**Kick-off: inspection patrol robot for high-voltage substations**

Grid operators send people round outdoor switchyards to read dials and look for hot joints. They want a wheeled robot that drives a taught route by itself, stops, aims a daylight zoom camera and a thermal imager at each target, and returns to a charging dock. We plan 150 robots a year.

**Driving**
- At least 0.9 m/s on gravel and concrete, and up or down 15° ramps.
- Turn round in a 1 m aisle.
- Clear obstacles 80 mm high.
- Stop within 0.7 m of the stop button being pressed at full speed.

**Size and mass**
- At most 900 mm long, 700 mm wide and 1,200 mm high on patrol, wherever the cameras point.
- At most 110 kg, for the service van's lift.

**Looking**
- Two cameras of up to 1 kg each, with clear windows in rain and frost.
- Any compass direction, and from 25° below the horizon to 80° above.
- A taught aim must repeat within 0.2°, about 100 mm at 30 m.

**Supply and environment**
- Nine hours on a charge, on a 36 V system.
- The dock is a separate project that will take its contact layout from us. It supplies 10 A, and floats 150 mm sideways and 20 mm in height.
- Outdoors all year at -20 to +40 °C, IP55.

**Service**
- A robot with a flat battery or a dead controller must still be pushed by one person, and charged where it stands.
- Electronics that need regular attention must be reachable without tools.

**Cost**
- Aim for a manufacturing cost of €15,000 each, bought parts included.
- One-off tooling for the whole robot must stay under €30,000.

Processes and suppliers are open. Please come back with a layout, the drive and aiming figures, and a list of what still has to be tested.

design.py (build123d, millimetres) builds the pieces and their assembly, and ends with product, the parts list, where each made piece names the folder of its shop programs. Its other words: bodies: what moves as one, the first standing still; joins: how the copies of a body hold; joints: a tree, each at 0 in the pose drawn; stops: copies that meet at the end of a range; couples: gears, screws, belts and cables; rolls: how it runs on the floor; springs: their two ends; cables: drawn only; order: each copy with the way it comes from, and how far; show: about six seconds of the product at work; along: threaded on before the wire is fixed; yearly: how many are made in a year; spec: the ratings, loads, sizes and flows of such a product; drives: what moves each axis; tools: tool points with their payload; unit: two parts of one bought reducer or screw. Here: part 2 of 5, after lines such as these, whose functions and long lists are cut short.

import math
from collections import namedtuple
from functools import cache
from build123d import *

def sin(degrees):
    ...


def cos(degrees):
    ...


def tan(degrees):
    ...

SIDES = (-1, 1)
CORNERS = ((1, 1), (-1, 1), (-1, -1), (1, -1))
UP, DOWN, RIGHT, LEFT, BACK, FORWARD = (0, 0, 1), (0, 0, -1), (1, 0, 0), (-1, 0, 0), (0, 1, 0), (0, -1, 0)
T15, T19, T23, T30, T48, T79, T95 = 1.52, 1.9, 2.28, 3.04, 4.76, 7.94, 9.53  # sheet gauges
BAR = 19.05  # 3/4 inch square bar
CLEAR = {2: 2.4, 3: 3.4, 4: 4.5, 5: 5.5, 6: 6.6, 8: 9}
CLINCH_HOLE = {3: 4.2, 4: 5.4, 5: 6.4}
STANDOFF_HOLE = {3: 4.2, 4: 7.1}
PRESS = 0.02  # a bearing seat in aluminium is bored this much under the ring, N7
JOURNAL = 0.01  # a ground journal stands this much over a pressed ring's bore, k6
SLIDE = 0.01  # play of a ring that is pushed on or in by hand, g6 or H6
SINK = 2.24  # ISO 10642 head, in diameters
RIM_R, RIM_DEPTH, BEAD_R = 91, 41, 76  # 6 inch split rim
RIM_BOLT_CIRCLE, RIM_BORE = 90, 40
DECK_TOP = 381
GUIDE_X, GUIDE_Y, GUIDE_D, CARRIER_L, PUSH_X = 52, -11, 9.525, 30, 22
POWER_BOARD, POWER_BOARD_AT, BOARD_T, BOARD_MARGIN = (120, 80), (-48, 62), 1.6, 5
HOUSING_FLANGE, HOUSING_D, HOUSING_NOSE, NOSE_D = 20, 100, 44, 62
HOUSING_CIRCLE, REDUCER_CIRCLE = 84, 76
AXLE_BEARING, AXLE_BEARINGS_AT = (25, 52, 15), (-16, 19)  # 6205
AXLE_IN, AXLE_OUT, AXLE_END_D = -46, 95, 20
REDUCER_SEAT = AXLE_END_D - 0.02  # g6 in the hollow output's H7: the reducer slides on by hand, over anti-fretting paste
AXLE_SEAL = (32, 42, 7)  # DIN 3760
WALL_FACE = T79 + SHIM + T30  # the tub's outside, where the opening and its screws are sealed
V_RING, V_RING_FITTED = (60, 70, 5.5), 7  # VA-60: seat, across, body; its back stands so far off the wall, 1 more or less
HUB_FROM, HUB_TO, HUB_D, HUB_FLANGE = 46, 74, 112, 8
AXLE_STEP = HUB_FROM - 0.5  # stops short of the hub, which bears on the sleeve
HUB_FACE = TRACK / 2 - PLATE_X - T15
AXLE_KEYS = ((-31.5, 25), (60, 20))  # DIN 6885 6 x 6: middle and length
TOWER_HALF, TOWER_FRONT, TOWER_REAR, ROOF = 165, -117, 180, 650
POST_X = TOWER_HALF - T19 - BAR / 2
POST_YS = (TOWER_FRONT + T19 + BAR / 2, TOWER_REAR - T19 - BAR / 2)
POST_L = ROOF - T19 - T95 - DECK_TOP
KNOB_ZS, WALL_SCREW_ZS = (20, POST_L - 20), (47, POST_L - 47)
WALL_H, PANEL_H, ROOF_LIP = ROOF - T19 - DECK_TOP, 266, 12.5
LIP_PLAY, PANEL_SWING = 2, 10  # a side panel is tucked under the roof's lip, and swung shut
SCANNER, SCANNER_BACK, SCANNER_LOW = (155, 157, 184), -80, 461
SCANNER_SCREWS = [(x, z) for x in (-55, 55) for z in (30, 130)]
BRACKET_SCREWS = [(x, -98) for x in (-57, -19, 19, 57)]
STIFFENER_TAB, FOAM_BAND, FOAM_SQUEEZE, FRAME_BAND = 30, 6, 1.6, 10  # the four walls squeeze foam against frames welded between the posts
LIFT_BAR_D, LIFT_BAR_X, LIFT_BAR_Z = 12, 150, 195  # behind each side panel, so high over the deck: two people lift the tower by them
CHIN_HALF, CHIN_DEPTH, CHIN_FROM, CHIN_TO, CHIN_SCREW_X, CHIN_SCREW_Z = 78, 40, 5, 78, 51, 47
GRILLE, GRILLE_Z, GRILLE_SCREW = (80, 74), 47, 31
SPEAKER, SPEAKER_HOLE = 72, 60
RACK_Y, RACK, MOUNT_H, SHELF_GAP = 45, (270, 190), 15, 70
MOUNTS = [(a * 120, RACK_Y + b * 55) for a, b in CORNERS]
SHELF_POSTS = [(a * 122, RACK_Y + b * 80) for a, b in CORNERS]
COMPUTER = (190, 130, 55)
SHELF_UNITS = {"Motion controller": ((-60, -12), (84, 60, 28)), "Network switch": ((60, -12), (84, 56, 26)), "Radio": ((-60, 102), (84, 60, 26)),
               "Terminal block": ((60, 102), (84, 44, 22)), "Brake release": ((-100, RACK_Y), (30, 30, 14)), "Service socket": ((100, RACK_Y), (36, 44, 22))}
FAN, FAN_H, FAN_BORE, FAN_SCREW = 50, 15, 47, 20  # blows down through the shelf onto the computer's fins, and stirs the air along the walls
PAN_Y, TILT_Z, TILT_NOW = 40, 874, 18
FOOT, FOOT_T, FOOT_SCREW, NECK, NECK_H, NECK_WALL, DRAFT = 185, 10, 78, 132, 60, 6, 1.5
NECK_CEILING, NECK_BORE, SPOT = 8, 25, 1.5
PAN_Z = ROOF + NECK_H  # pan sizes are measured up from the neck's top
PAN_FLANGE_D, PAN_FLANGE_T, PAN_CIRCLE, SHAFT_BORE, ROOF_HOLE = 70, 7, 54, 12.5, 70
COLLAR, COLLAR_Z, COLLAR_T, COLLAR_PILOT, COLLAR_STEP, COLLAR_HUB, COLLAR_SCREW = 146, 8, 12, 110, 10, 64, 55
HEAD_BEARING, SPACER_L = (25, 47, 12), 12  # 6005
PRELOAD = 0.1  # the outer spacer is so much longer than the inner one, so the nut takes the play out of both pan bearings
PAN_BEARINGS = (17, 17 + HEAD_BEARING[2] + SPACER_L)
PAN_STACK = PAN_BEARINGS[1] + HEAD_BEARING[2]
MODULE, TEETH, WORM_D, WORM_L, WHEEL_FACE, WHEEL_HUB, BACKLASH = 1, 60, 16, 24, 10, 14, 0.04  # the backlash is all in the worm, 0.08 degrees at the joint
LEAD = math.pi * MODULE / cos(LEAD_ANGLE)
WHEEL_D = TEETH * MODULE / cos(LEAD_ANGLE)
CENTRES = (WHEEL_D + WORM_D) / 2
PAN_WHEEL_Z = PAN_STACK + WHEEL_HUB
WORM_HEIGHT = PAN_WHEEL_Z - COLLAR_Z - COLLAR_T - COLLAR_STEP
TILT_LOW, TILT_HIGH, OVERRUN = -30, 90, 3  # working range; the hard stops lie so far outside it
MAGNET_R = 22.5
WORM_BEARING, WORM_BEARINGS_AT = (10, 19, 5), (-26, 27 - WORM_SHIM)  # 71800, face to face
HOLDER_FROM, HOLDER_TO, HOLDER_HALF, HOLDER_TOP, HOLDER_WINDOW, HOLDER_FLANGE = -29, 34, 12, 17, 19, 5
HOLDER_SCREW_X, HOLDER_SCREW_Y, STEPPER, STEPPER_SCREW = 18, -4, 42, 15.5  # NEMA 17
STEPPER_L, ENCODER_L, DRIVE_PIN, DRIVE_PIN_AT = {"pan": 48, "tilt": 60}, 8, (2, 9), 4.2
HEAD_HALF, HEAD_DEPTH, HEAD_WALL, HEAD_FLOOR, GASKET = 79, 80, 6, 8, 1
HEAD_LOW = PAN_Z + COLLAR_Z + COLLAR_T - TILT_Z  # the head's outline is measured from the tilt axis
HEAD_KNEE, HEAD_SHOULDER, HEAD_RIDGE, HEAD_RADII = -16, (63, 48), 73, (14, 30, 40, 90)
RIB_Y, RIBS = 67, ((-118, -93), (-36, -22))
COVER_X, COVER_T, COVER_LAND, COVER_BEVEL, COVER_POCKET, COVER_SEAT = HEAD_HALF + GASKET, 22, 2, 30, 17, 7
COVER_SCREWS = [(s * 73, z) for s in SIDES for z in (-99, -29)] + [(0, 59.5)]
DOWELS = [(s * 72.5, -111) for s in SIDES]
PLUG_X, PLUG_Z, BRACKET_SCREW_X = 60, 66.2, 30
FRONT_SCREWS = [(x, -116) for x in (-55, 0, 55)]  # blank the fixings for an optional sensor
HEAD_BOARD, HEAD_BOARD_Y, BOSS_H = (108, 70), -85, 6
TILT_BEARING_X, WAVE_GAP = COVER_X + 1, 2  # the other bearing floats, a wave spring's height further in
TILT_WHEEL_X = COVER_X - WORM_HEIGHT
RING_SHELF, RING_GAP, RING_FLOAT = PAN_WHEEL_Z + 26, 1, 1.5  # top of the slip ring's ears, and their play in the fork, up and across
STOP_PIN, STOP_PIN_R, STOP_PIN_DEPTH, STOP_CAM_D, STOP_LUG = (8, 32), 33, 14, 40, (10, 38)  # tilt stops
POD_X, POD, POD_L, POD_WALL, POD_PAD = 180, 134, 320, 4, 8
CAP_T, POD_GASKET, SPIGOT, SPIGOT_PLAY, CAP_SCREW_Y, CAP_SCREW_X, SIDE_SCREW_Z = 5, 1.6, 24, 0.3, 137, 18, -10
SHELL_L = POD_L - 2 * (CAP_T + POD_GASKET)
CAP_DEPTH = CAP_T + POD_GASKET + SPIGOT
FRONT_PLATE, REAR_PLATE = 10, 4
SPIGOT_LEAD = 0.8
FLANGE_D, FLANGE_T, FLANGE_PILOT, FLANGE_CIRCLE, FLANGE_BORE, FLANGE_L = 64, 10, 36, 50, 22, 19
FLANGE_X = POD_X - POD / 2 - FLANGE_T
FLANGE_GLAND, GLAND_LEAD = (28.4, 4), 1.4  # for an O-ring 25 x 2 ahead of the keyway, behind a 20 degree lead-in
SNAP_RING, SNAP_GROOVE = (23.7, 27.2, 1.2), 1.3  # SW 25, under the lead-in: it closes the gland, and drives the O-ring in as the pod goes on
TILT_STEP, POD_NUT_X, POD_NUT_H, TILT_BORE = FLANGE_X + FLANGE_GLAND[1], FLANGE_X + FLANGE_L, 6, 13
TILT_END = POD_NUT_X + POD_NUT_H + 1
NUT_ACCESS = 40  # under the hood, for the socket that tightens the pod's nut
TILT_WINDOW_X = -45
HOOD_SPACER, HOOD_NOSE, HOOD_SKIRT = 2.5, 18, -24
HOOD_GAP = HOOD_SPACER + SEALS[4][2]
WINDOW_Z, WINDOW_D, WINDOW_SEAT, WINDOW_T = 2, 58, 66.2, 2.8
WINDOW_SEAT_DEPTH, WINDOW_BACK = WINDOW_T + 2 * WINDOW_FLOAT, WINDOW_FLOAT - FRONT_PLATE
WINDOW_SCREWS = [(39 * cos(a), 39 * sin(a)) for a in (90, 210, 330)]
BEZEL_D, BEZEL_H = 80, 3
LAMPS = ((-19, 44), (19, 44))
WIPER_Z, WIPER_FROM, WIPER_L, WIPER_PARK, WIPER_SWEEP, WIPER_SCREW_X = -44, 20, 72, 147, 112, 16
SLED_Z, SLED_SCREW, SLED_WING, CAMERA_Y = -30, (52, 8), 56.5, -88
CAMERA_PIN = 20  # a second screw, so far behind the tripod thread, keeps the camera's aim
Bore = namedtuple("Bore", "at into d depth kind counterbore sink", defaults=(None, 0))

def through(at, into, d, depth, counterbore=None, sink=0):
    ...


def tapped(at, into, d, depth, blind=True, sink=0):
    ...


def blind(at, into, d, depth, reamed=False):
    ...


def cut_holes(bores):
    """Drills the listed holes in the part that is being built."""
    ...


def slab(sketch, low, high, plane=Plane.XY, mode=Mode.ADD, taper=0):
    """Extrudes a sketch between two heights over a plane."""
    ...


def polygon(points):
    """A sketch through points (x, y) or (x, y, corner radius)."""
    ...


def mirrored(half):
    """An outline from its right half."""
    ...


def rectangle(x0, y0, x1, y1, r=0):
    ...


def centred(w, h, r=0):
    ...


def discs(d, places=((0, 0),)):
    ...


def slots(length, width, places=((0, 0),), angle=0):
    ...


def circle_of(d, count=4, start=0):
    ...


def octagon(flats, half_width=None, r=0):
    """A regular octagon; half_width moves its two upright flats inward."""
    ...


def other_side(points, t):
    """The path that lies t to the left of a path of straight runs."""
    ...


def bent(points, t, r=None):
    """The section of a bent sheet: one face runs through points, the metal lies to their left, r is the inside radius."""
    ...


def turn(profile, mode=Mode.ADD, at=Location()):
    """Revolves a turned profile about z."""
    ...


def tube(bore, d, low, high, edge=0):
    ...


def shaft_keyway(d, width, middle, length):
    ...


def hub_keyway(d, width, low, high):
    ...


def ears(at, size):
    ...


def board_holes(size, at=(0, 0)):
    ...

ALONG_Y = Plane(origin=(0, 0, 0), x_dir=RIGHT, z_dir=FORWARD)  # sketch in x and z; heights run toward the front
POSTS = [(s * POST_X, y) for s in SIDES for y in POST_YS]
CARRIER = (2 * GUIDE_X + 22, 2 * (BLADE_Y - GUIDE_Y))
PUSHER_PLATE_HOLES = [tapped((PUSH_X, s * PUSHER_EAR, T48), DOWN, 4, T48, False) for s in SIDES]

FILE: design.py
@cache
def make_pusher_plate():
    with BuildPart() as plate:
        slab(polygon([(-CARRIER[0] / 2, -11, 5), (PUSH_X - 25, -11, 5), (PUSH_X - 10, -28, 5), (PUSH_X + 10, -28, 5), (PUSH_X + 25, -11, 5), (CARRIER[0] / 2, -11, 5),
                      (CARRIER[0] / 2, 11, 5), (PUSH_X + 25, 11, 5), (PUSH_X + 10, 28, 5), (PUSH_X - 10, 28, 5), (PUSH_X - 25, 11, 5), (-CARRIER[0] / 2, 11, 5)]), 0, T48)
        slab(discs(CLEAR[5], [(s * GUIDE_X, 0) for s in SIDES]), 0, T48, mode=Mode.SUBTRACT)
        slab(discs(12, [(PUSH_X, 0)]), 0, T48, mode=Mode.SUBTRACT)
        cut_holes(PUSHER_PLATE_HOLES)
    return plate.part


# ================================================================ wheel drive
SEAT_D, SEAT_END = AXLE_BEARING[1] + SLIDE, AXLE_BEARINGS_AT[1] + AXLE_BEARING[2] + 0.1  # end float, so the reducer's pilot doesn't clamp the bearings
NOSE_FIT, V_RING_GROOVE = NOSE_D - 0.06, (WALL_FACE + 1, WALL_FACE + V_RING_FITTED)
HOUSING_PROFILE = [(SEAT_D, -HOUSING_FLANGE, 0.8), (HOUSING_D, -HOUSING_FLANGE, 0.5), (HOUSING_D, 0, 0.5), (NOSE_FIT, 0),
                   (NOSE_FIT, V_RING_GROOVE[0]), (V_RING[0], V_RING_GROOVE[0]), (V_RING[0], V_RING_GROOVE[1]),
                   (NOSE_FIT, V_RING_GROOVE[1]), (NOSE_FIT, HOUSING_NOSE, 1), (AXLE_SEAL[0] + 3, HOUSING_NOSE), (AXLE_SEAL[0] + 3, HOUSING_NOSE - 2),
                   (AXLE_SEAL[1], HOUSING_NOSE - 2), (AXLE_SEAL[1], SEAT_END, 0.6), (SEAT_D, SEAT_END)]
HOUSING_HOLES = ([tapped((*p, 0), DOWN, 6, HOUSING_FLANGE, False) for p in circle_of(HOUSING_CIRCLE)]
                 + [through((*p, 0), DOWN, CLEAR[5], HOUSING_FLANGE, (9.5, 5.5)) for p in circle_of(REDUCER_CIRCLE, start=45)])


@cache
def make_axle_housing():
    with BuildPart() as housing:
        turn(HOUSING_PROFILE)
        cut_holes(HOUSING_HOLES)
    return housing.part


AXLE_COLLAR = (AXLE_BEARINGS_AT[0] + AXLE_BEARING[2], AXLE_BEARINGS_AT[1])
AXLE_THREAD, AXLE_D = (16, 1.5, HUB_TO + 2.5, AXLE_OUT), AXLE_BEARING[0] + JOURNAL
AXLE_PROFILE = [(0, AXLE_IN), (REDUCER_SEAT, AXLE_IN, 1), (REDUCER_SEAT, AXLE_BEARINGS_AT[0] - 1), (AXLE_D, AXLE_BEARINGS_AT[0] - 1, 0.8), (AXLE_D, AXLE_COLLAR[0]),
                (31, AXLE_COLLAR[0]), (31, AXLE_COLLAR[1]), (AXLE_D, AXLE_COLLAR[1]), (AXLE_D, AXLE_STEP, 0.8), (AXLE_END_D - 0.03, AXLE_STEP), (AXLE_END_D - 0.03, HUB_TO - 0.5, 0.5),
                (13.7, HUB_TO - 0.5), (13.7, AXLE_THREAD[2]), (16, AXLE_THREAD[2]), (16, AXLE_OUT, 1.2), (0, AXLE_OUT)]


@cache
def make_axle():
    with BuildPart() as axle:
        turn(AXLE_PROFILE)
        for middle, length in AXLE_KEYS:
            shaft_keyway(AXLE_END_D, 6, middle, length)
    return axle.part


SLEEVE_PROFILE = tube(AXLE_BEARING[0] + 0.05, AXLE_SEAL[0], AXLE_BEARINGS_AT[1] + AXLE_BEARING[2], HUB_FROM, 0.3)


@cache
def make_axle_sleeve():
    """The axle nut, at 80 N m, clamps hub, sleeve and outer bearing against the axle's collar; the lip seal runs on it."""
    with BuildPart() as sleeve:
        turn(SLEEVE_PROFILE)
    return sleeve.part


HUB_PROFILE = [(AXLE_END_D, HUB_FROM, 0.5), (36, HUB_FROM, 0.5), (36, HUB_FACE - HUB_FLANGE), (HUB_D, HUB_FACE - HUB_FLANGE, 0.5), (HUB_D, HUB_FACE, 0.5),
               (RIM_BORE - 0.4, HUB_FACE), (RIM_BORE - 0.4, HUB_TO, 1), (AXLE_END_D, HUB_TO, 0.5)]
RIM_BOLTS = circle_of(RIM_BOLT_CIRCLE, start=45)
HUB_HOLES = [tapped((*p, HUB_FACE), DOWN, 8, HUB_FLANGE, False) for p in RIM_BOLTS]


@cache
def make_hub():
    with BuildPart() as hub:
        turn(HUB_PROFILE)
        hub_keyway(AXLE_END_D, 6, HUB_FROM, HUB_TO)
        cut_holes(HUB_HOLES)
    return hub.part


RIM_LINE, RIM_BEND = [(RIM_BORE / 2, 0), (BEAD_R - 2, 0), (BEAD_R, RIM_DEPTH - 10), (RIM_R - 2, RIM_DEPTH - 7), (RIM_R, RIM_DEPTH)], 4
RIM_HOLES = [through((*p, T15), DOWN, CLEAR[8], T15) for p in RIM_BOLTS]


@cache
def make_rim_half():
    with BuildPart() as rim:
        revolve(Plane.XZ * bent(RIM_LINE, T15, RIM_BEND), Axis.Z)
        cut_holes(RIM_HOLES)
    return rim.part


# ================================================================ tower
POST_HOLES = ([tapped((0, 0, 0), UP, 5, 10), tapped((0, 0, POST_L), DOWN, 5, 10)] + [tapped((BAR / 2, 0, z), LEFT, 5, BAR, False) for z in KNOB_ZS]
              + [tapped((0, BAR / 2, z), FORWARD, 4, BAR, False) for z in WALL_SCREW_ZS])
WALL_SCREWS = [(s * POST_X, z) for s in SIDES for z in WALL_SCREW_ZS]
SCANNER_GAP = SCANNER[0] / 2 + 1.5


@cache
def make_post():
    with BuildPart() as post:
        slab(centred(BAR, BAR), 0, POST_L)
        cut_holes(POST_HOLES)
    return post.part


@cache
def make_tower_front():
    sill = SCANNER_LOW - DECK_TOP - 1
    with BuildPart() as wall:
        slab(polygon(mirrored([(TOWER_HALF, 0, 1), (TOWER_HALF, WALL_H, 1), (SCANNER_GAP, WALL_H, 1), (SCANNER_GAP, sill, 1)])), 0, T19)
        for d, places in ((CLEAR[4], WALL_SCREWS), (STANDOFF_HOLE[4], [(s * CHIN_SCREW_X, CHIN_SCREW_Z) for s in SIDES]), (16.4, [(0, CHIN_SCREW_Z)])):
            slab(discs(d, places), 0, T19, mode=Mode.SUBTRACT)
    return wall.part


GRILLE_SCREWS = [(a * GRILLE_SCREW, b * GRILLE_SCREW) for a, b in CORNERS]


@cache
def make_tower_rear():
    with BuildPart() as wall:
        slab(rectangle(-TOWER_HALF, 0, TOWER_HALF, WALL_H, 1), 0, T19)
        for d, places in ((CLEAR[4], WALL_SCREWS), (SPEAKER_HOLE, [(0, GRILLE_Z)]), (CLEAR[3], [(x, GRILLE_Z + y) for x, y in GRILLE_SCREWS])):
            slab(discs(d, places), 0, T19, mode=Mode.SUBTRACT)
    return wall.part


@cache
def make_grille():
    with BuildPart() as grille:
        slab(centred(*GRILLE, 2), 0, T15)
        slab(slots(50, 2, [(0, 5 * k) for k in range(-5, 6)]), 0, T15, mode=Mode.SUBTRACT)
        slab(discs(CLEAR[3], GRILLE_SCREWS), 0, T15, mode=Mode.SUBTRACT)
    return grille.part


@cache
def make_speaker_gasket():
    with BuildPart() as gasket:
        slab(centred(SPEAKER, SPEAKER, 5), 0, SIDE_GASKET_T)
        for d, places in ((SPEAKER_HOLE, [(0, 0)]), (CLEAR[3], GRILLE_SCREWS)):
            slab(discs(d, places), 0, SIDE_GASKET_T, mode=Mode.SUBTRACT)
    return gasket.part


TOWER_Y = (TOWER_FRONT + TOWER_REAR) / 2
KNOBS = [(y - TOWER_Y, z) for y in POST_YS for z in KNOB_ZS]


@cache
def make_side_panel():
    half = (TOWER_REAR - TOWER_FRONT) / 2 - T19 - 0.3
    with BuildPart() as panel:
        slab(rectangle(-half, 0.5, half, PANEL_H, 1), 0, T19)
        slab(discs(CLEAR[5], KNOBS), 0, T19, mode=Mode.SUBTRACT)
    return panel.part


FOOT_SCREWS = [(a * FOOT_SCREW, b * FOOT_SCREW) for a, b in CORNERS]
FOOT_DOWELS, FOOT_DOWEL_DEPTH = [(s * FOOT_SCREW, 0) for s in SIDES], 5
STIFFENER_HOLES = [tapped((x, PAN_Y + y, T95), DOWN, 8, T95, False) for x, y in FOOT_SCREWS] + [through((*p, T95), DOWN, CLEAR[5], T95) for p in POSTS]
STIFFENER_DOWEL_HOLES = [through((x, PAN_Y + y, T95), DOWN, 4 - PRESS, T95) for x, y in FOOT_DOWELS]


@cache
def make_roof():
    lip = TOWER_HALF + LIP_PLAY + T19
    with BuildPart() as roof:
        slab(bent(mirrored([(lip, T19 - ROOF_LIP), (lip, T19)]), T19), -TOWER_REAR, -TOWER_FRONT, ALONG_Y)
        for d, places in ((CLEAR[5], POSTS), (CLEAR[8], [(x, PAN_Y + y) for x, y in FOOT_SCREWS]), (CLEAR[4], [(x, PAN_Y + y) for x, y in FOOT_DOWELS]), (ROOF_HOLE, [(0, PAN_Y)])):
            slab(discs(d, places), 0, T19, mode=Mode.SUBTRACT)
    return roof.part


@cache
def make_roof_stiffener():
    x, front, rear, waist = TOWER_HALF - T19, TOWER_FRONT + T19, TOWER_REAR - T19, FOOT_SCREW + 16
    tab = [(STIFFENER_TAB, FOAM_BAND + 1, 3), (STIFFENER_TAB, 0, 1), (0, 0, 1), (0, STIFFENER_TAB, 1), (FOAM_BAND + 1, STIFFENER_TAB, 3)]
    half = ([(SCANNER_GAP - 10, PAN_Y - waist, 10)] + [(x - u, front + v, r) for u, v, r in tab] + [(waist, PAN_Y - 55, 20), (waist, PAN_Y + 55, 20)]
            + [(x - u, rear - v, r) for u, v, r in tab[::-1]] + [(55, PAN_Y + waist, 20)])
    with BuildPart() as plate:
        slab(polygon(mirrored(half)), 0, T95)
        slab(Pos(0, PAN_Y) * centred(126, 126, 35), 0, T95, mode=Mode.SUBTRACT)
        cut_holes(STIFFENER_HOLES + STIFFENER_DOWEL_HOLES)
    return plate.part


def foam_frame(half, rise):
    """Lines the opening between two posts, and reaches so far into the roof; the wall's inner face is z = 0."""
    tab, low, high = half + BAR - STIFFENER_TAB, POST_L + rise, WALL_H + rise
    inside = [(half - FOAM_BAND, FOAM_BAND), (half - FOAM_BAND, low - FOAM_BAND)] + [(tab - FOAM_BAND, low - FOAM_BAND), (tab - FOAM_BAND, high - FOAM_BAND)] * bool(rise)
    return polygon(mirrored([(half, 0), (half, low), (tab, low), (tab, high)])) - polygon(mirrored(inside))


FOAM_BACK = FOAM_SQUEEZE - FOAM_BAND
FRAME_BACK, FRAME_PLAY = FOAM_BACK - T23, 0.5
SIDE_OPENING, END_OPENING = (POST_YS[1] - POST_YS[0] - BAR) / 2, POST_X - BAR / 2  # half widths


def seal_frame(half):
    """Backs a foam frame all round, holds two posts square, and stands on the deck as a sill."""
    tab, low = half + BAR - STIFFENER_TAB - FRAME_PLAY, POST_L - FRAME_PLAY
    with BuildPart() as frame:
        slab(polygon(mirrored([(half, 0), (half, low), (tab, low, 1), (tab, WALL_H - FRAME_PLAY, 1)])), FRAME_BACK, FOAM_BACK)
        slab(rectangle(FRAME_BAND - half, FRAME_BAND, half - FRAME_BAND, POST_L - FRAME_BAND, 12), FRAME_BACK, FOAM_BACK, mode=Mode.SUBTRACT)
    return frame.part


@cache
def make_side_frame():
    return seal_frame(SIDE_OPENING)


@cache
def make_lifting_bar():
    with BuildPart() as bar:
        slab(discs(LIFT_BAR_D), -SIDE_OPENING, SIDE_OPENING, ALONG_Y)
    return bar.part


@cache
def make_rear_frame():
    return seal_frame(END_OPENING)


@cache
def make_front_frame():
    """The same, led round the scanner."""
    half, sill = SCANNER[0] / 2 + FRAME_PLAY, SCANNER_LOW - DECK_TOP - FRAME_PLAY
    with BuildPart() as frame:
        add(make_rear_frame())
        slab(rectangle(-half - FRAME_BAND, sill, half + FRAME_BAND, POST_L), FRAME_BACK, FOAM_BACK)
        slab(rectangle(-END_OPENING, sill - FRAME_BAND, END_OPENING, sill), FRAME_BACK, FOAM_BACK)
        slab(rectangle(-half, sill, half, WALL_H + 5, 1), FRAME_BACK, FOAM_BACK, mode=Mode.SUBTRACT)
    return frame.part


@cache
def make_side_seal():
    with BuildPart() as seal:
        slab(foam_frame(SIDE_OPENING, 0), FOAM_BACK, FOAM_SQUEEZE)
    return seal.part


@cache
def make_rear_seal():
    with BuildPart() as seal:
        slab(foam_frame(END_OPENING, FOAM_SQUEEZE), FOAM_BACK, FOAM_SQUEEZE)
    return seal.part


@cache
def make_front_seal():
    """The same frame, with a loop that hugs the scanner."""
    half, sill = SCANNER[0] / 2 - FOAM_SQUEEZE, SCANNER_LOW - DECK_TOP
    with BuildPart() as seal:
        add(make_rear_seal())
        slab(rectangle(-half - FOAM_BAND, sill + FOAM_SQUEEZE - FOAM_BAND, half + FOAM_BAND, WALL_H), FOAM_BACK, FOAM_SQUEEZE)
        slab(rectangle(-half, sill + FOAM_SQUEEZE, half, sill + SCANNER[2] - 0.1, 5 - FOAM_SQUEEZE), FOAM_BACK, FOAM_SQUEEZE, mode=Mode.SUBTRACT)
    return seal.part


SCANNER_BRACKET_HOLES = [tapped((*p, DECK_TOP + T48), DOWN, 4, T48, False) for p in BRACKET_SCREWS]


@cache
def make_scanner_bracket():
    back = SCANNER_BACK + T48
    with BuildPart() as bracket:
        slab(bent([(TOWER_FRONT + 10, DECK_TOP), (back, DECK_TOP), (back, SCANNER_LOW + 145)], T48), -70, 70, Plane.YZ)
        slab(rectangle(-38, SCANNER_LOW + 45, 38, SCANNER_LOW + 115, 10), -back, -SCANNER_BACK, ALONG_Y, Mode.SUBTRACT)
        slab(discs(24, [(0, DECK_TOP + CHIN_SCREW_Z)]), -back, -SCANNER_BACK, ALONG_Y, Mode.SUBTRACT)
        slab(slots(9, CLEAR[6], [(x, SCANNER_LOW + z) for x, z in SCANNER_SCREWS], 90), -back, -SCANNER_BACK, ALONG_Y, Mode.SUBTRACT)
        cut_holes(SCANNER_BRACKET_HOLES)
    return bracket.part


@cache
def make_lower_cover():
    """Stands on the tower's front, whose outer face is z = 0."""
    with BuildPart() as cover:
        slab(bent(mirrored([(CHIN_HALF, 0), (CHIN_HALF, CHIN_DEPTH)]), T19, 10), -CHIN_TO, -CHIN_FROM, ALONG_Y)
        slab(discs(CLEAR[4], [(s * CHIN_SCREW_X, CHIN_SCREW_Z) for s in SIDES]), 0, CHIN_DEPTH, mode=Mode.SUBTRACT)
    return cover.part


def rack_sheet():
    front, rear = RACK_Y - RACK[1] / 2, RACK_Y + RACK[1] / 2
    slab(bent([(front, 14), (front, 0), (rear, 0), (rear, 14)], T23), -RACK[0] / 2, RACK[0] / 2, Plane.YZ)
    slab(discs(CLEAR[4], SHELF_POSTS), 0, T23, mode=Mode.SUBTRACT)


@cache
def make_computer_tray():
    with BuildPart() as tray:
        rack_sheet()
        slab(discs(CLEAR[4], MOUNTS), 0, T23, mode=Mode.SUBTRACT)
        slab(discs(4, ears((0, RACK_Y), COMPUTER)), 0, T23, mode=Mode.SUBTRACT)
    return tray.part


FAN_SCREWS = [(a * FAN_SCREW, b * FAN_SCREW) for a, b in CORNERS]


@cache
def make_shelf():
    with BuildPart() as shelf:
        rack_sheet()
        slab(discs(4, [p for unit in SHELF_UNITS.values() for p in ears(*unit)]), 0, T23, mode=Mode.SUBTRACT)
        for d, places in ((FAN_BORE, [(0, 0)]), (CLINCH_HOLE[3], FAN_SCREWS)):
            slab(Pos(0, RACK_Y) * discs(d, places), 0, T23, mode=Mode.SUBTRACT)
    return shelf.part


# ================================================================ pan axis
NECK_HOLES = [through((*p, FOOT_T), DOWN, CLEAR[8], FOOT_T, (16, SPOT)) for p in FOOT_SCREWS] + [through((*p, NECK_H), DOWN, CLEAR[6], NECK_CEILING + 2) for p in circle_of(PAN_CIRCLE, start=45)]
NECK_DOWEL_HOLES = [blind((*p, 0), UP, 4.02, 5.5, reamed=True) for p in FOOT_DOWELS]


def neck_casting(stock=0):
    """The neck as cast, with stock on its top and bottom."""
    grow = stock * tan(DRAFT)
    with BuildPart() as neck:
        slab(centred(FOOT + 2 * grow, FOOT + 2 * grow, 14 + grow), -stock, FOOT_T, taper=DRAFT)
        slab(centred(NECK, NECK, 16), 0, NECK_H + stock, taper=DRAFT)
        fillet([e for e in neck.edges() if abs(e.center().Z - FOOT_T) < 0.01 and max(abs(e.center().X), abs(e.center().Y)) < NECK / 2], 3)
        room = NECK - 2 * NECK_WALL + 2 * grow
        slab(centred(room, room, 11 + grow), -stock, NECK_H - NECK_CEILING - 2, mode=Mode.SUBTRACT, taper=DRAFT)
        fillet([e for e in neck.edges() if abs(e.center().Z - (NECK_H - NECK_CEILING - 2)) < 0.01], 4)
    return neck.part


@cache
def make_neck():
    with BuildPart() as neck:
        add(neck_casting())
        slab(discs(PAN_FLANGE_D), 0, NECK_H - NECK_CEILING, mode=Mode.SUBTRACT)
        turn([(0, 0), (NECK_BORE, 0), (NECK_BORE, NECK_H - 0.5), (NECK_BORE + 1, NECK_H), (0, NECK_H)], Mode.SUBTRACT)
        cut_holes(NECK_HOLES + NECK_DOWEL_HOLES)
    return neck.part


PAN_NUT_Z = PAN_WHEEL_Z + WHEEL_FACE / 2
PAN_TOP = PAN_NUT_Z + 12
PAN_THREAD = (20, 1, PAN_NUT_Z + 1.5, PAN_TOP)
PAN_KEY = (PAN_WHEEL_Z - 4, 12)
PAN_SHAFT_D, FREE_SEAT, FIXED_SEAT = HEAD_BEARING[0] - SLIDE, HEAD_BEARING[1] + SLIDE, HEAD_BEARING[1] - PRESS
PAN_SHAFT_PROFILE = [(SHAFT_BORE, -4, 0.5), (24.96, -4, 0.5), (24.96, 0), (PAN_FLANGE_D, 0, 0.5), (PAN_FLANGE_D, PAN_FLANGE_T, 0.5), (32, PAN_FLANGE_T), (32, PAN_BEARINGS[0], 1), (PAN_SHAFT_D, PAN_BEARINGS[0]),
                     (PAN_SHAFT_D, PAN_NUT_Z - 0.5, 0.5), (18.4, PAN_NUT_Z - 0.5), (18.4, PAN_THREAD[2]), (20, PAN_THREAD[2]), (20, PAN_TOP, 0.8), (SHAFT_BORE, PAN_TOP, 0.5)]
PAN_SHAFT_HOLES = [tapped((*p, 0), UP, 6, PAN_FLANGE_T, False) for p in circle_of(PAN_CIRCLE, start=45)]


@cache
def make_pan_shaft():
    with BuildPart() as shaft:
        turn(PAN_SHAFT_PROFILE)
        shaft_keyway(25, 8, *PAN_KEY)
        cut_holes(PAN_SHAFT_HOLES)
    return shaft.part


COLLAR_TOP = COLLAR_Z + COLLAR_T
HUB_TOP, COLLAR_R, COLLAR_LIP, COLLAR_SPIGOT = PAN_STACK + 3, 8, 42, COLLAR_PILOT - 0.2
CLIP_GROOVE = (49.5, PAN_BEARINGS[0] - PRELOAD - 1.85, PAN_BEARINGS[0] - PRELOAD)  # DIN 472, 47 mm
PRISE_SLOT = (40, 2.5, 5)  # wide, high, deep: a lever in it parts the head from the collar
COLLAR_SCREWS = [(a * COLLAR_SCREW, b * COLLAR_SCREW) for a, b in CORNERS]
COLLAR_HOLES = ([through((*p, COLLAR_Z), UP, CLEAR[5], COLLAR_T, (9.5, 5.5)) for p in COLLAR_SCREWS]
                + [through((s * HOLDER_SCREW_X, HOLDER_SCREW_Y - CENTRES, COLLAR_Z), UP, 6, COLLAR_T + COLLAR_STEP, (10, 6.5)) for s in SIDES])  # oversize, to set the mesh


def prise_slots():
    wide, _, deep = PRISE_SLOT
    return slots(wide, 2 * deep, [(0, s * COLLAR / 2) for s in SIDES])


@cache
def make_collar():
    with BuildPart() as collar:
        slab(centred(COLLAR, COLLAR, COLLAR_R), COLLAR_Z, COLLAR_TOP)
        turn([(0, COLLAR_TOP), (COLLAR_SPIGOT, COLLAR_TOP), (COLLAR_SPIGOT, COLLAR_TOP + COLLAR_STEP, 0.5), (COLLAR_HUB, COLLAR_TOP + COLLAR_STEP), (COLLAR_HUB, HUB_TOP, 0.5), (0, HUB_TOP)])
        turn([(0, COLLAR_Z), (FIXED_SEAT + 1.6, COLLAR_Z), (FIXED_SEAT, COLLAR_Z + 0.8), (FIXED_SEAT, PAN_STACK), (COLLAR_LIP, PAN_STACK), (COLLAR_LIP, HUB_TOP), (0, HUB_TOP)], Mode.SUBTRACT)
        turn(tube(0, *CLIP_GROOVE), Mode.SUBTRACT)
        slab(prise_slots(), COLLAR_TOP - PRISE_SLOT[1], COLLAR_TOP, mode=Mode.SUBTRACT)
        cut_holes(COLLAR_HOLES)
    return collar.part


INNER_SPACER_PROFILE = tube(25.1, 31, 0, SPACER_L, 0.3)
OUTER_SPACER_PROFILE = tube(41, HEAD_BEARING[1] - 0.1, 0, SPACER_L + PRELOAD, 0.3)


@cache
def make_inner_spacer():
    with BuildPart() as spacer:
        turn(INNER_SPACER_PROFILE)
    return spacer.part


@cache
def make_outer_spacer():
    with BuildPart() as spacer:
        turn(OUTER_SPACER_PROFILE)
    return spacer.part


# ================================================================ worm drive, the same on both axes
WHEEL_OUTSIDE = WHEEL_D + 3 * MODULE
WHEEL_PROFILE = [(25.02, -WHEEL_HUB, 0.5), (31, -WHEEL_HUB), (31, 1 - WHEEL_HUB), (40, 1 - WHEEL_HUB, 0.5), (40, -WHEEL_FACE / 2), (WHEEL_OUTSIDE, -WHEEL_FACE / 2),
                 (WHEEL_OUTSIDE, WHEEL_FACE / 2), (25.02, WHEEL_FACE / 2, 0.5)]
MAGNET_AT = (-MAGNET_R * sin(TILT_LOW), -MAGNET_R * cos(TILT_LOW))  # under its sensor at the bottom of the tilt range, so homing always runs downward

def tooth_gap(z):
    """What the worm's thread cuts out of the wheel's plane at that height, as the two roll on each other; the gap lies on x."""
    pitch_r, deepest, shallowest = WHEEL_D / 2, math.sqrt((WORM_D / 2 + 1.25 * MODULE) ** 2 - z ** 2), WORM_D / 2 - 1.4 * MODULE

    def thread(h, side):
        return side * (LEAD / 4 + (WORM_D / 2 - math.hypot(h, z)) * tan(20)) + LEAD * math.atan2(z, h) / math.tau

    def flank(h, side):
        slope = -side * tan(20) * h / math.hypot(h, z) - LEAD / math.tau * z / (h * h + z * z)
        contact = (WORM_D / 2 - h) / slope
        return Vector(CENTRES - h, contact, z).rotate(Axis.Z, math.degrees((thread(h, side) - contact) / pitch_r))

    left, right = ([flank(h, s) for h in (deepest, (deepest + shallowest) / 2, shallowest)] for s in SIDES)
    with BuildLine() as gap:
        ThreePointArc(*left[::-1])
        Polyline(left[0], *[(CENTRES - deepest - 0.05, thread(deepest, s), z) for s in SIDES], right[0])
        ThreePointArc(*right)
        Line(right[-1], left[-1])
    return gap.wire()


@cache
def make_worm_wheel():
    """A stock wheel, since its throat is plunge-hobbed: the teeth wrap round the worm and touch it along lines."""
    gap = Solid.make_loft([tooth_gap(k * (WHEEL_FACE + 0.5) / 6) for k in range(-3, 4)])
    with BuildPart() as wheel:
        turn(WHEEL_PROFILE)
        Torus(CENTRES, WORM_D / 2 - MODULE, mode=Mode.SUBTRACT)
        with PolarLocations(0, TEETH, 180 / TEETH):
            add(gap, mode=Mode.SUBTRACT)
        hub_keyway(25, 8, -WHEEL_HUB, WHEEL_FACE / 2)
        cut_holes([blind((*MAGNET_AT, WHEEL_FACE / 2), DOWN, 6.1, 3)])
    return wheel.part


WORM_FROM, WORM_TO = WORM_BEARINGS_AT[0], WORM_BEARINGS_AT[1] + WORM_BEARING[2]
WORM_NECK, WORM_JOURNAL = 12.5, WORM_BEARING[0] + JOURNAL
WORM_PROFILE = [(0, WORM_FROM), (WORM_JOURNAL, WORM_FROM, 0.4), (WORM_JOURNAL, WORM_FROM + WORM_BEARING[2]), (WORM_NECK, WORM_FROM + WORM_BEARING[2]), (WORM_NECK, -WORM_L / 2), (WORM_D + 2 * MODULE, -WORM_L / 2),
                (WORM_D + 2 * MODULE, WORM_L / 2), (WORM_NECK, WORM_L / 2), (WORM_NECK, WORM_BEARINGS_AT[1]), (WORM_JOURNAL, WORM_BEARINGS_AT[1]), (WORM_JOURNAL, WORM_TO, 0.4), (0, WORM_TO)]
WORM_BORE = blind((0, 0, WORM_TO), DOWN, 5.3, 23)  # the motor's shaft floats in it, and drives by its cross pin
WORM_SLOT = (DRIVE_PIN[0] + 0.05, 3.6)
WORM_ROOT = WORM_D / 2 - 1.25 * MODULE
WORM_GROOVE = LEAD / 2 + BACKLASH - 2.5 * MODULE * tan(20)  # width at the root


@cache
def make_worm():
    """Single start, right-handed; its groove passes the x axis at z = 0."""
    depth = 2.5 * MODULE
    section = [(WORM_ROOT + h, 0, s * (WORM_GROOVE / 2 + h * tan(20))) for h, s in ((0, -1), (depth, -1), (depth, 1), (0, 1))]
    groove = Solid.sweep(Face(Wire.make_polygon(section)), Wire([Edge.make_helix(LEAD, LEAD, WORM_ROOT)]), is_frenet=True)
    with BuildPart() as worm:
        turn(WORM_PROFILE, at=Rot(0, 0, 45))
        for k in range(-5, 5):
            add(Pos(0, 0, k * LEAD) * groove, mode=Mode.SUBTRACT)
        cut_holes([WORM_BORE])
        slab(centred(WORM_NECK, WORM_SLOT[0]), WORM_TO - WORM_SLOT[1], WORM_TO, mode=Mode.SUBTRACT)
    return worm.part


STEPPER_SCREWS = [(a * STEPPER_SCREW, b * STEPPER_SCREW) for a, b in CORNERS]
SENSOR_SCREWS = [(s * 7, -3) for s in SIDES]
HOLDER_LIP, HOLDER_BORE, STEPPER_PILOT, PILOT_FLOOR = 16, WORM_BEARING[1] + SLIDE, 22.05, WORM_TO - 0.5  # NEMA 17 pilot
HOLDER_STEP = (4.5, -9)  # set back from the collar's hub: y, z
HOLDER_END_HOLES = [through((HOLDER_TO, y, z), LEFT, CLEAR[3], HOLDER_FLANGE) for y, z in STEPPER_SCREWS]
HOLDER_JIG_HOLES = ([tapped((s * HOLDER_SCREW_X, HOLDER_SCREW_Y, -WORM_HEIGHT), UP, 5, 11) for s in SIDES] + [tapped((*p, HOLDER_TOP), DOWN, 3, 6, False) for p in SENSOR_SCREWS])


def holder_step():
    return rectangle(HOLDER_FROM - 10, -WORM_HEIGHT - 10, HOLDER_TO - HOLDER_FLANGE - 1, HOLDER_STEP[1], 4.5)


def holder_window():
    return centred(2 * HOLDER_WINDOW, 22, 4.5)


@cache
def make_worm_holder():
    """The worm lies along x, with the wheel on the +y side."""
    flange = HOLDER_TO - HOLDER_FLANGE
    with BuildPart() as holder:
        slab(rectangle(HOLDER_FROM, -WORM_HEIGHT, HOLDER_TO, HOLDER_TOP), -HOLDER_HALF, HOLDER_HALF, ALONG_Y)
        slab(holder_step(), -HOLDER_HALF, -HOLDER_STEP[0], ALONG_Y, Mode.SUBTRACT)
        slab(rectangle(-STEPPER / 2, -WORM_HEIGHT, STEPPER / 2, STEPPER / 2), flange, HOLDER_TO, Plane.YZ)
        slab(holder_window(), -HOLDER_HALF, HOLDER_HALF, ALONG_Y, Mode.SUBTRACT)
        turn([(0, HOLDER_FROM), (HOLDER_LIP, HOLDER_FROM), (HOLDER_LIP, WORM_FROM), (HOLDER_BORE, WORM_FROM), (HOLDER_BORE, PILOT_FLOOR), (STEPPER_PILOT, PILOT_FLOOR), (STEPPER_PILOT, HOLDER_TO), (0, HOLDER_TO)], Mode.SUBTRACT, Rot(0, 90, 0))
        cut_holes(HOLDER_END_HOLES + HOLDER_JIG_HOLES)
    return holder.part


# ================================================================ head
def head_outline(inset=0, floor=None):
    """The head as seen along the tilt axis."""
    half = [(0, HEAD_LOW), (HEAD_DEPTH, HEAD_LOW), (HEAD_DEPTH, HEAD_KNEE), HEAD_SHOULDER, (0, HEAD_RIDGE), (-HEAD_SHOULDER[0], HEAD_SHOULDER[1])]
    corners = [(0 if abs(x) < 1e-6 else x, y, r - inset) for (x, y), r in zip(other_side(half, inset)[1:], HEAD_RADII)]
    if floor is not None:
        corners[0] = (corners[0][0], floor, corners[0][2])
    return polygon(mirrored(corners))


def head_room():
    """The cored inside, with ribs left for the cover screws."""
    with BuildSketch() as room:
        add(head_outline(HEAD_WALL, HEAD_LOW + HEAD_FLOOR))
        wall = HEAD_DEPTH + 1
        for s in SIDES:
            for low, high in RIBS:
                add(polygon([(s * wall, low - 7), (s * RIB_Y, low, 3), (s * RIB_Y, high, 3), (s * wall, high + 7)]), mode=Mode.SUBTRACT)
        add(polygon(mirrored([(7, COVER_SCREWS[-1][1] - 6, 3), (22, HEAD_RIDGE)])), mode=Mode.SUBTRACT)
        fillet([v for v in room.vertices() if sum(1 for e in room.edges() if e.distance_to(v) < 1e-6) == 2 and corner_at(room.sketch, v)], 3)
    return room.sketch


def corner_at(sketch, vertex):
    ways = [e.tangent_at(0 if (e @ 0 - Vector(vertex)).length < 1e-5 else 1) for e in sketch.edges() if e.distance_to(vertex) < 1e-6]
    return abs(ways[0].dot(ways[1])) < 0.99


def head_end_holes(s):
    return ([tapped((s * HEAD_HALF, y, z), (-s, 0, 0), 4, 10) for y, z in COVER_SCREWS] + [blind((s * HEAD_HALF, y, z), (-s, 0, 0), 4, 7, reamed=True) for y, z in DOWELS])


HEAD_FLOOR_HOLES = [tapped((*p, HEAD_LOW), UP, 5, HEAD_FLOOR, False) for p in COLLAR_SCREWS]
BRACKET_SCREW_Z = COVER_SCREWS[1][1]
HEAD_JIG_HOLES = ([through((s * BRACKET_SCREW_X, -HEAD_DEPTH, BRACKET_SCREW_Z), BACK, CLEAR[3], HEAD_DEPTH - RIB_Y, sink=3 * SINK) for s in SIDES]
                  + [tapped((x, -HEAD_DEPTH, z), BACK, 3, 9, sink=3 * SINK) for x, z in FRONT_SCREWS]
                  + [tapped((s * PLUG_X, 0, PLUG_Z), DOWN, 5, 13, False, sink=5 * SINK) for s in SIDES])  # grease ports, for a flexible nozzle


@cache
def make_head_body():
    with BuildPart() as body:
        slab(head_outline(), -HEAD_HALF, HEAD_HALF, Plane.YZ)
        slab(head_room(), -HEAD_HALF, HEAD_HALF, Plane.YZ, Mode.SUBTRACT)
        slab(discs(COLLAR_PILOT), HEAD_LOW, HEAD_LOW + HEAD_FLOOR, mode=Mode.SUBTRACT)
        cut_holes(head_end_holes(1) + head_end_holes(-1) + HEAD_FLOOR_HOLES + HEAD_JIG_HOLES)
    return body.part


SIDE_GASKET_T = 1.2  # squeezed to GASKET


@cache
def make_cover_gasket():
    with BuildPart() as gasket:
        slab(head_outline(0.2), 0, SIDE_GASKET_T)
        slab(head_room(), 0, SIDE_GASKET_T, mode=Mode.SUBTRACT)
        slab(discs(CLEAR[4], COVER_SCREWS + DOWELS), 0, SIDE_GASKET_T, mode=Mode.SUBTRACT)
    return gasket.part


COVER_HOLES = [through((*p, COVER_T), DOWN, CLEAR[4], COVER_T, (8, COVER_T - COVER_SEAT)) for p in COVER_SCREWS]
COVER_DOWEL_HOLES = [blind((*p, 0), UP, 4.02, 4.5, reamed=True) for p in DOWELS]
SEAT_DEPTH = TILT_BEARING_X - COVER_X + HEAD_BEARING[2]
COVER_BORES = ((37, COVER_T - 2), (27, COVER_T))  # lip seal, shaft
HOLDER_FIX_HOLES = [through((CENTRES - HOLDER_SCREW_Y, s * HOLDER_SCREW_X, COVER_T), DOWN, 6, COVER_T, (10, 6.5)) for s in SIDES]
STOP_SPREAD = (TILT_HIGH - TILT_LOW) / 2 + OVERRUN + math.degrees(math.asin((STOP_LUG[0] + STOP_PIN[0]) / 2 / STOP_PIN_R))
STOP_PINS = [(-STOP_PIN_R * cos(STOP_SPREAD), s * STOP_PIN_R * sin(STOP_SPREAD)) for s in SIDES]
STOP_PIN_HOLES = [blind((*p, 0), UP, STOP_PIN[0] - PRESS, STOP_PIN_DEPTH, reamed=True) for p in STOP_PINS]
COVER_ROOM = (124, 86)
BOSSES = board_holes(HEAD_BOARD, (0, HEAD_BOARD_Y))
BOSS_HOLES = [tapped((*p, COVER_POCKET - BOSS_H), UP, 3, 6) for p in BOSSES]


def cover_pockets(sides):
    """Room for the pan motor or the board, and lightening beside the bearing."""
    with BuildSketch() as pockets:
        add(Pos(0, HEAD_BOARD_Y) * centred(*COVER_ROOM, 10))
        for s in sides:
            add(rectangle(s * 32, -34, s * 57, 22, 10))
    return pockets.sketch


def board_pockets():
    """The floor under the board, which leaves a pad at each corner."""
    (x, y), (w, h) = (size / 2 - BOARD_MARGIN - 4 for size in HEAD_BOARD), (size / 2 for size in COVER_ROOM)
    return Pos(0, HEAD_BOARD_Y) * polygon(mirrored([(x, -h, 8.5), (x, -y, 3), (w, -y, 8.5), (w, y, 8.5), (x, y, 3), (x, h, 8.5)]))


def side_cover(seat, pocket_sides, depth=COVER_POCKET):
    """Its inner face is z = 0."""
    slab(head_outline(), 0, COVER_LAND)
    add(Solid.make_loft([(Pos(0, 0, z) * head_outline((z - COVER_LAND) * tan(COVER_BEVEL))).wire() for z in (COVER_LAND, COVER_T)], ruled=True))
    slab(cover_pockets(pocket_sides), 0, depth, mode=Mode.SUBTRACT)
    (seal, seal_z), (shaft, top) = COVER_BORES
    turn([(0, 0), (seat + 1.6, 0), (seat, 0.8), (seat, SEAT_DEPTH), (seal + 1, SEAT_DEPTH), (seal, SEAT_DEPTH + 0.5), (seal, seal_z), (shaft, seal_z), (shaft, top), (0, top)], Mode.SUBTRACT)
    cut_holes(COVER_HOLES + COVER_DOWEL_HOLES)


@cache
def make_drive_cover():
    with BuildPart() as cover:
        side_cover(FIXED_SEAT, [-1])
        cut_holes(HOLDER_FIX_HOLES + STOP_PIN_HOLES)
    return cover.part


@cache
def make_board_cover():
    with BuildPart() as cover:
        side_cover(FREE_SEAT, SIDES, COVER_POCKET - BOSS_H)
        slab(board_pockets(), COVER_POCKET - BOSS_H, COVER_POCKET, mode=Mode.SUBTRACT)
        cut_holes(BOSS_HOLES)
    return cover.part


RING_D, RING_EAR, RING_PEG = 22, 17, 5.5
RING_Z = PAN_Z + RING_SHELF + RING_GAP - TILT_Z


@cache
def make_ring_bracket():
    """A loose fork round two screw heads: it turns the slip ring's case, and doesn't locate it."""
    top = BRACKET_SCREW_Z + 7
    with BuildPart() as bracket:
        slab(bent([(-RIB_Y, top), (-RIB_Y, RING_Z), (19, RING_Z)], T19), -BRACKET_SCREW_X - 8, BRACKET_SCREW_X + 8, Plane.YZ)
        for s in SIDES:
            slab(polygon([(s * 50, -55), (s * (BRACKET_SCREW_X + 8), -55), (s * 26, -20), (s * 26, 7), (s * 10, 20), (s * 50, 20)]), RING_Z, RING_Z + T19, mode=Mode.SUBTRACT)
        slab(discs(RING_D + 2 * RING_FLOAT + 1), RING_Z, RING_Z + T19, mode=Mode.SUBTRACT)
        slab(slots(2 * (RING_EAR + RING_FLOAT) + RING_PEG, RING_PEG + 2 * RING_FLOAT), RING_Z, RING_Z + T19, mode=Mode.SUBTRACT)
        slab(discs(CLINCH_HOLE[3], [(s * BRACKET_SCREW_X, BRACKET_SCREW_Z) for s in SIDES]), RIB_Y - T19, RIB_Y, ALONG_Y, Mode.SUBTRACT)
    return bracket.part


TILT_SHOULDERS, TILT_BAR = (WAVE_GAP - TILT_BEARING_X, TILT_WHEEL_X - WHEEL_FACE / 2), 31.75
TILT_D, TILT_END_D = HEAD_BEARING[0] + JOURNAL, FLANGE_BORE - 0.03
POD_SEAT_END, TILT_RELIEF = POD_NUT_X - 1, 18.4
TILT_THREADS = [(20, 1, s * (POD_SEAT_END + 1.5), s * TILT_END) for s in SIDES]
SNAP_GROOVE_ENDS = (FLANGE_X + GLAND_LEAD - SNAP_GROOVE, FLANGE_X + GLAND_LEAD)


def tilt_shaft_end(s):
    """From the bore's mouth to the shoulder on that side."""
    (d, _, start, end), shoulder = TILT_THREADS[s > 0], TILT_SHOULDERS[s > 0]
    near, far = (s * x for x in SNAP_GROOVE_ENDS)
    return [(TILT_BORE, end, 0.5), (d, end, 0.8), (d, start), (TILT_RELIEF, start), (TILT_RELIEF, s * POD_SEAT_END), (TILT_END_D, s * POD_SEAT_END, 0.5),
            (TILT_END_D, s * TILT_STEP), (TILT_D, s * TILT_STEP, 0.4), (TILT_D, far), (SNAP_RING[0], far), (SNAP_RING[0], near), (TILT_D, near), (TILT_D, shoulder), (TILT_BAR, shoulder)]


TILT_SHAFT_PROFILE = tilt_shaft_end(-1) + tilt_shaft_end(1)[::-1]
POD_KEY_X = (TILT_STEP + POD_SEAT_END) / 2
TILT_KEYS = [(25, 8, TILT_WHEEL_X + 11, 28)] + [(FLANGE_BORE, 6, s * POD_KEY_X, 12) for s in SIDES]
TILT_WINDOW = (44, 12)


@cache
def make_tilt_shaft():
    with BuildPart() as shaft:
        turn(TILT_SHAFT_PROFILE)
        for key in TILT_KEYS:
            shaft_keyway(*key)
        slab(slots(*TILT_WINDOW, [(0, TILT_WINDOW_X)], 90), 0, 20, Plane.YZ, Mode.SUBTRACT)
    return shaft.part


STOP_CAM_BORE = 25.05


def stop_cam_outline():
    """With its keyway on x; the lug points forward in the middle of the tilt range."""
    with BuildSketch() as outline:
        Circle(STOP_CAM_D / 2)
        add(Rot(0, 0, (TILT_LOW + TILT_HIGH) / 2 - 90) * rectangle(0, -STOP_LUG[0] / 2, STOP_LUG[1], STOP_LUG[0] / 2, 2))
        fillet([v for v in outline.vertices() if abs(Vector(v).length - STOP_CAM_D / 2) < 0.01 and v.Y < -1], 5)
    return outline.sketch


@cache
def make_stop_cam():
    with BuildPart() as cam:
        slab(stop_cam_outline(), 0, SPACER_L)
        turn([(0, 0), (STOP_CAM_BORE + 1, 0), (STOP_CAM_BORE, 0.5), (STOP_CAM_BORE, SPACER_L), (0, SPACER_L)], Mode.SUBTRACT)
        hub_keyway(25, 8, 0, SPACER_L)
    return cam.part


FLANGE_PROFILE = [(FLANGE_BORE, FLANGE_GLAND[1], 0.3), FLANGE_GLAND, (FLANGE_GLAND[0], GLAND_LEAD), (FLANGE_GLAND[0] + 2 * GLAND_LEAD * tan(20), 0), (FLANGE_D, 0, 0.5),
                  (FLANGE_D, FLANGE_T, 0.5), (FLANGE_PILOT - 0.1, FLANGE_T), (FLANGE_PILOT - 0.1, FLANGE_L, 0.8), (FLANGE_BORE, FLANGE_L, 0.5)]
FLANGE_HOLES = [through((*p, 0), UP, CLEAR[5], FLANGE_T, (9.5, 5.2)) for p in circle_of(FLANGE_CIRCLE, start=45)]


@cache
def make_pod_flange():
    with BuildPart() as flange:
        turn(FLANGE_PROFILE)
        hub_keyway(FLANGE_BORE, 6, 0, FLANGE_L)
        cut_holes(FLANGE_HOLES)
    return flange.part


# ================================================================ pods
def pod_outline():
    return octagon(POD, r=3)


def pod_room(play=0):
    return octagon(POD - 2 * (POD_WALL + play), POD / 2 - POD_PAD - play, 2)


def shell_holes(side):
    """The pod on that side: its flange faces the head."""
    ends = [s * CAP_SCREW_Y for s in SIDES]
    return ([through((s * CAP_SCREW_X, y, -POD / 2), UP, CLEAR[4], POD_WALL) for s in SIDES for y in ends] + [through((0, y, POD / 2), DOWN, CLEAR[4], POD_WALL) for y in ends]
            + [through((side * POD / 2, y, SIDE_SCREW_Z), (-side, 0, 0), CLEAR[4], POD_PAD) for y in ends] + [through((0, 0, -POD / 2), UP, CLEAR[4], POD_WALL)] * (side < 0))


def shell_flange_holes(side):
    return [tapped((-side * POD / 2, *p), (side, 0, 0), 5, POD_PAD, False) for p in circle_of(FLANGE_CIRCLE, start=45)]


def pod_shell(side):
    with BuildPart() as shell:
        slab(pod_outline(), -SHELL_L / 2, SHELL_L / 2, ALONG_Y)
        slab(pod_room(), -SHELL_L / 2, SHELL_L / 2, ALONG_Y, Mode.SUBTRACT)
        slab(discs(FLANGE_PILOT), 0, -side * POD, Plane.YZ, Mode.SUBTRACT)
        slab(discs(NUT_ACCESS), 0, side * POD, Plane.YZ, Mode.SUBTRACT)
        cut_holes(shell_holes(side) + shell_flange_holes(side))
    return shell.part


@cache
def make_camera_shell():
    return pod_shell(-1)


@cache
def make_imager_shell():
    return pod_shell(1)


POD_GASKET_T = 2.5  # squeezed to POD_GASKET


@cache
def make_pod_gasket():
    with BuildPart() as gasket:
        slab(pod_outline(), 0, POD_GASKET_T)
        slab(pod_room(SPIGOT_PLAY), 0, POD_GASKET_T, mode=Mode.SUBTRACT)
    return gasket.part


CAP_RING, CAP_POCKET_HALF = 8, 47
SPIGOT_HALF = (POD / 2 - POD_PAD - SPIGOT_PLAY, POD / 2 - POD_WALL - SPIGOT_PLAY)
CAP_SCREW_DEPTH = CAP_SCREW_Y - POD_L / 2
CAP_RIM_HOLES = ([tapped((s * CAP_SCREW_X, -SPIGOT_HALF[1], CAP_SCREW_DEPTH), BACK, 4, CAP_RING + 1, False) for s in SIDES] + [tapped((0, SPIGOT_HALF[1], CAP_SCREW_DEPTH), FORWARD, 4, CAP_RING, False)]
                 + [tapped((s * SPIGOT_HALF[0], SIDE_SCREW_Z, CAP_SCREW_DEPTH), (-s, 0, 0), 4, SPIGOT_HALF[0] - CAP_POCKET_HALF, False) for s in SIDES])
FRONT_CAP_HOLES = ([tapped((x, WINDOW_Z + y, -FRONT_PLATE), UP, 3, 5.5) for x, y in WINDOW_SCREWS] + [tapped((s * SLED_SCREW[0], SLED_SCREW[1], -CAP_DEPTH), UP, 4, 10) for s in SIDES])
WIPER_GLAND = (7.5, 2)  # for an O-ring 5 x 1.5
CAMERA_CAP_BACK_HOLES = [tapped((s * WIPER_SCREW_X, WIPER_Z, -FRONT_PLATE), UP, 3, 5.5) for s in SIDES] + [through((0, WIPER_Z, -FRONT_PLATE), UP, 5.2, FRONT_PLATE, WIPER_GLAND)]
CAMERA_CAP_FACE_HOLES = [Bore((*p, 0), DOWN, 16, FRONT_PLATE, "tap", (20, 2)) for p in LAMPS]


def cap_pocket():
    return octagon(2 * (SPIGOT_HALF[1] - CAP_RING), CAP_POCKET_HALF, 9)


def pod_cap(plate):
    """Its outer face is z = 0, with the pod's top toward +y."""
    slab(pod_outline(), -CAP_T, 0)
    slab(pod_room(SPIGOT_PLAY), SPIGOT_LEAD - CAP_DEPTH, -CAP_T)
    slab(pod_room(SPIGOT_PLAY), SPIGOT_LEAD - CAP_DEPTH, -CAP_DEPTH, taper=45)
    slab(cap_pocket(), -CAP_DEPTH, -plate, mode=Mode.SUBTRACT)
    cut_holes(CAP_RIM_HOLES)


def front_cap():
    pod_cap(FRONT_PLATE)
    seat = WINDOW_SEAT_DEPTH - FRONT_PLATE
    turn([(0, -FRONT_PLATE), (WINDOW_SEAT, -FRONT_PLATE), (WINDOW_SEAT, seat), (WINDOW_D, seat), (WINDOW_D, 0), (0, 0)], Mode.SUBTRACT, Pos(0, WINDOW_Z))
    cut_holes(FRONT_CAP_HOLES)


@cache
def make_rear_cap():
    with BuildPart() as cap:
        pod_cap(REAR_PLATE)
    return cap.part


@cache
def make_camera_cap():
    with BuildPart() as cap:
        front_cap()
        cut_holes(CAMERA_CAP_BACK_HOLES + CAMERA_CAP_FACE_HOLES)
    return cap.part


@cache
def make_imager_cap():
    with BuildPart() as cap:
        front_cap()
    return cap.part


BEZEL_L = FRONT_PLATE - WINDOW_SEAT_DEPTH
BEZEL_PROFILE = [(52, -BEZEL_L), (WINDOW_D + 0.06, -BEZEL_L, 0.5), (WINDOW_D + 0.06, 0), (BEZEL_D, 0), (BEZEL_D, BEZEL_H, 1), (62, BEZEL_H), (52, BEZEL_H - 5)]


@cache
def make_lens_bezel():
    with BuildPart() as bezel:
        turn(BEZEL_PROFILE)
    return bezel.part


@cache
def make_window_ring():
    with BuildPart() as ring:
        with BuildSketch() as outline:
            Circle(35)
            with PolarLocations(34, 3, 90):
                SlotOverall(20, 10)
            Circle(28, mode=Mode.SUBTRACT)
            with Locations(*WINDOW_SCREWS):
                Circle(CLEAR[3] / 2, mode=Mode.SUBTRACT)
        extrude(amount=T19)
    return ring.part


SLED_FRONT, SLED_HALF = CAP_DEPTH - POD_L / 2, 30
POD_FLOOR = POD_WALL - POD / 2


@cache
def make_camera_sled():
    with BuildPart() as sled:
        slab(bent([(SLED_FRONT, SLED_SCREW[1] + 7), (SLED_FRONT, SLED_Z - T19), (-14, SLED_Z - T19), (-14, POD_FLOOR), (9, POD_FLOOR)], T19), -SLED_WING, SLED_WING, Plane.YZ)
        slab(rectangle(-SLED_HALF - 3, SLED_Z + 7, SLED_HALF + 3, 30, 2), -SLED_FRONT - T19, -SLED_FRONT, ALONG_Y, Mode.SUBTRACT)
        for s in SIDES:
            slab(polygon([(s * 70, SLED_FRONT + 12), (s * SLED_WING, SLED_FRONT + 12), (s * SLED_HALF, CAMERA_Y), (s * 22, -24), (s * 22, 20), (s * 70, 20)]), -POD, 0, mode=Mode.SUBTRACT)
        for d, y in ((6.5, CAMERA_Y), (3.2, CAMERA_Y + CAMERA_PIN)):
            slab(discs(d, [(0, y)]), SLED_Z - T19, SLED_Z, mode=Mode.SUBTRACT)
        slab(discs(CLINCH_HOLE[4]), POD_FLOOR, POD_FLOOR + T19, mode=Mode.SUBTRACT)
        slab(discs(CLEAR[4], [(s * SLED_SCREW[0], SLED_SCREW[1]) for s in SIDES]), -SLED_FRONT - T19, -SLED_FRONT, ALONG_Y, Mode.SUBTRACT)
    return sled.part


def pod_hood(side):
    """Covers the top and the outer side."""
    a, front = POD / 2 + HOOD_GAP, -POD_L / 2 - HOOD_NOSE
    b = a * tan(22.5)
    line = [(side * x, z) for x, z in ((4.5 - a, b + 4.5), (-b, a), (b, a), (a, b), (a, HOOD_SKIRT))][::side]
    with BuildPart() as hood:
        slab(bent(line, T19), -POD_L / 2, -front, ALONG_Y)
        slab(polygon([(front, b - 4), (front, -POD), (-POD_L / 2, -POD), (-POD_L / 2, HOOD_SKIRT)]), 0, side * POD, Plane.YZ, Mode.SUBTRACT)
        slab(discs(CLEAR[4], [(0, s * CAP_SCREW_Y) for s in SIDES]), a, POD, mode=Mode.SUBTRACT)
        slab(discs(CLEAR[4], [(s * CAP_SCREW_Y, SIDE_SCREW_Z) for s in SIDES]), 0, side * POD, Plane.YZ, Mode.SUBTRACT)
    return hood.part


@cache
def make_camera_hood():
    return pod_hood(-1)


@cache
def make_imager_hood():
    return pod_hood(1)
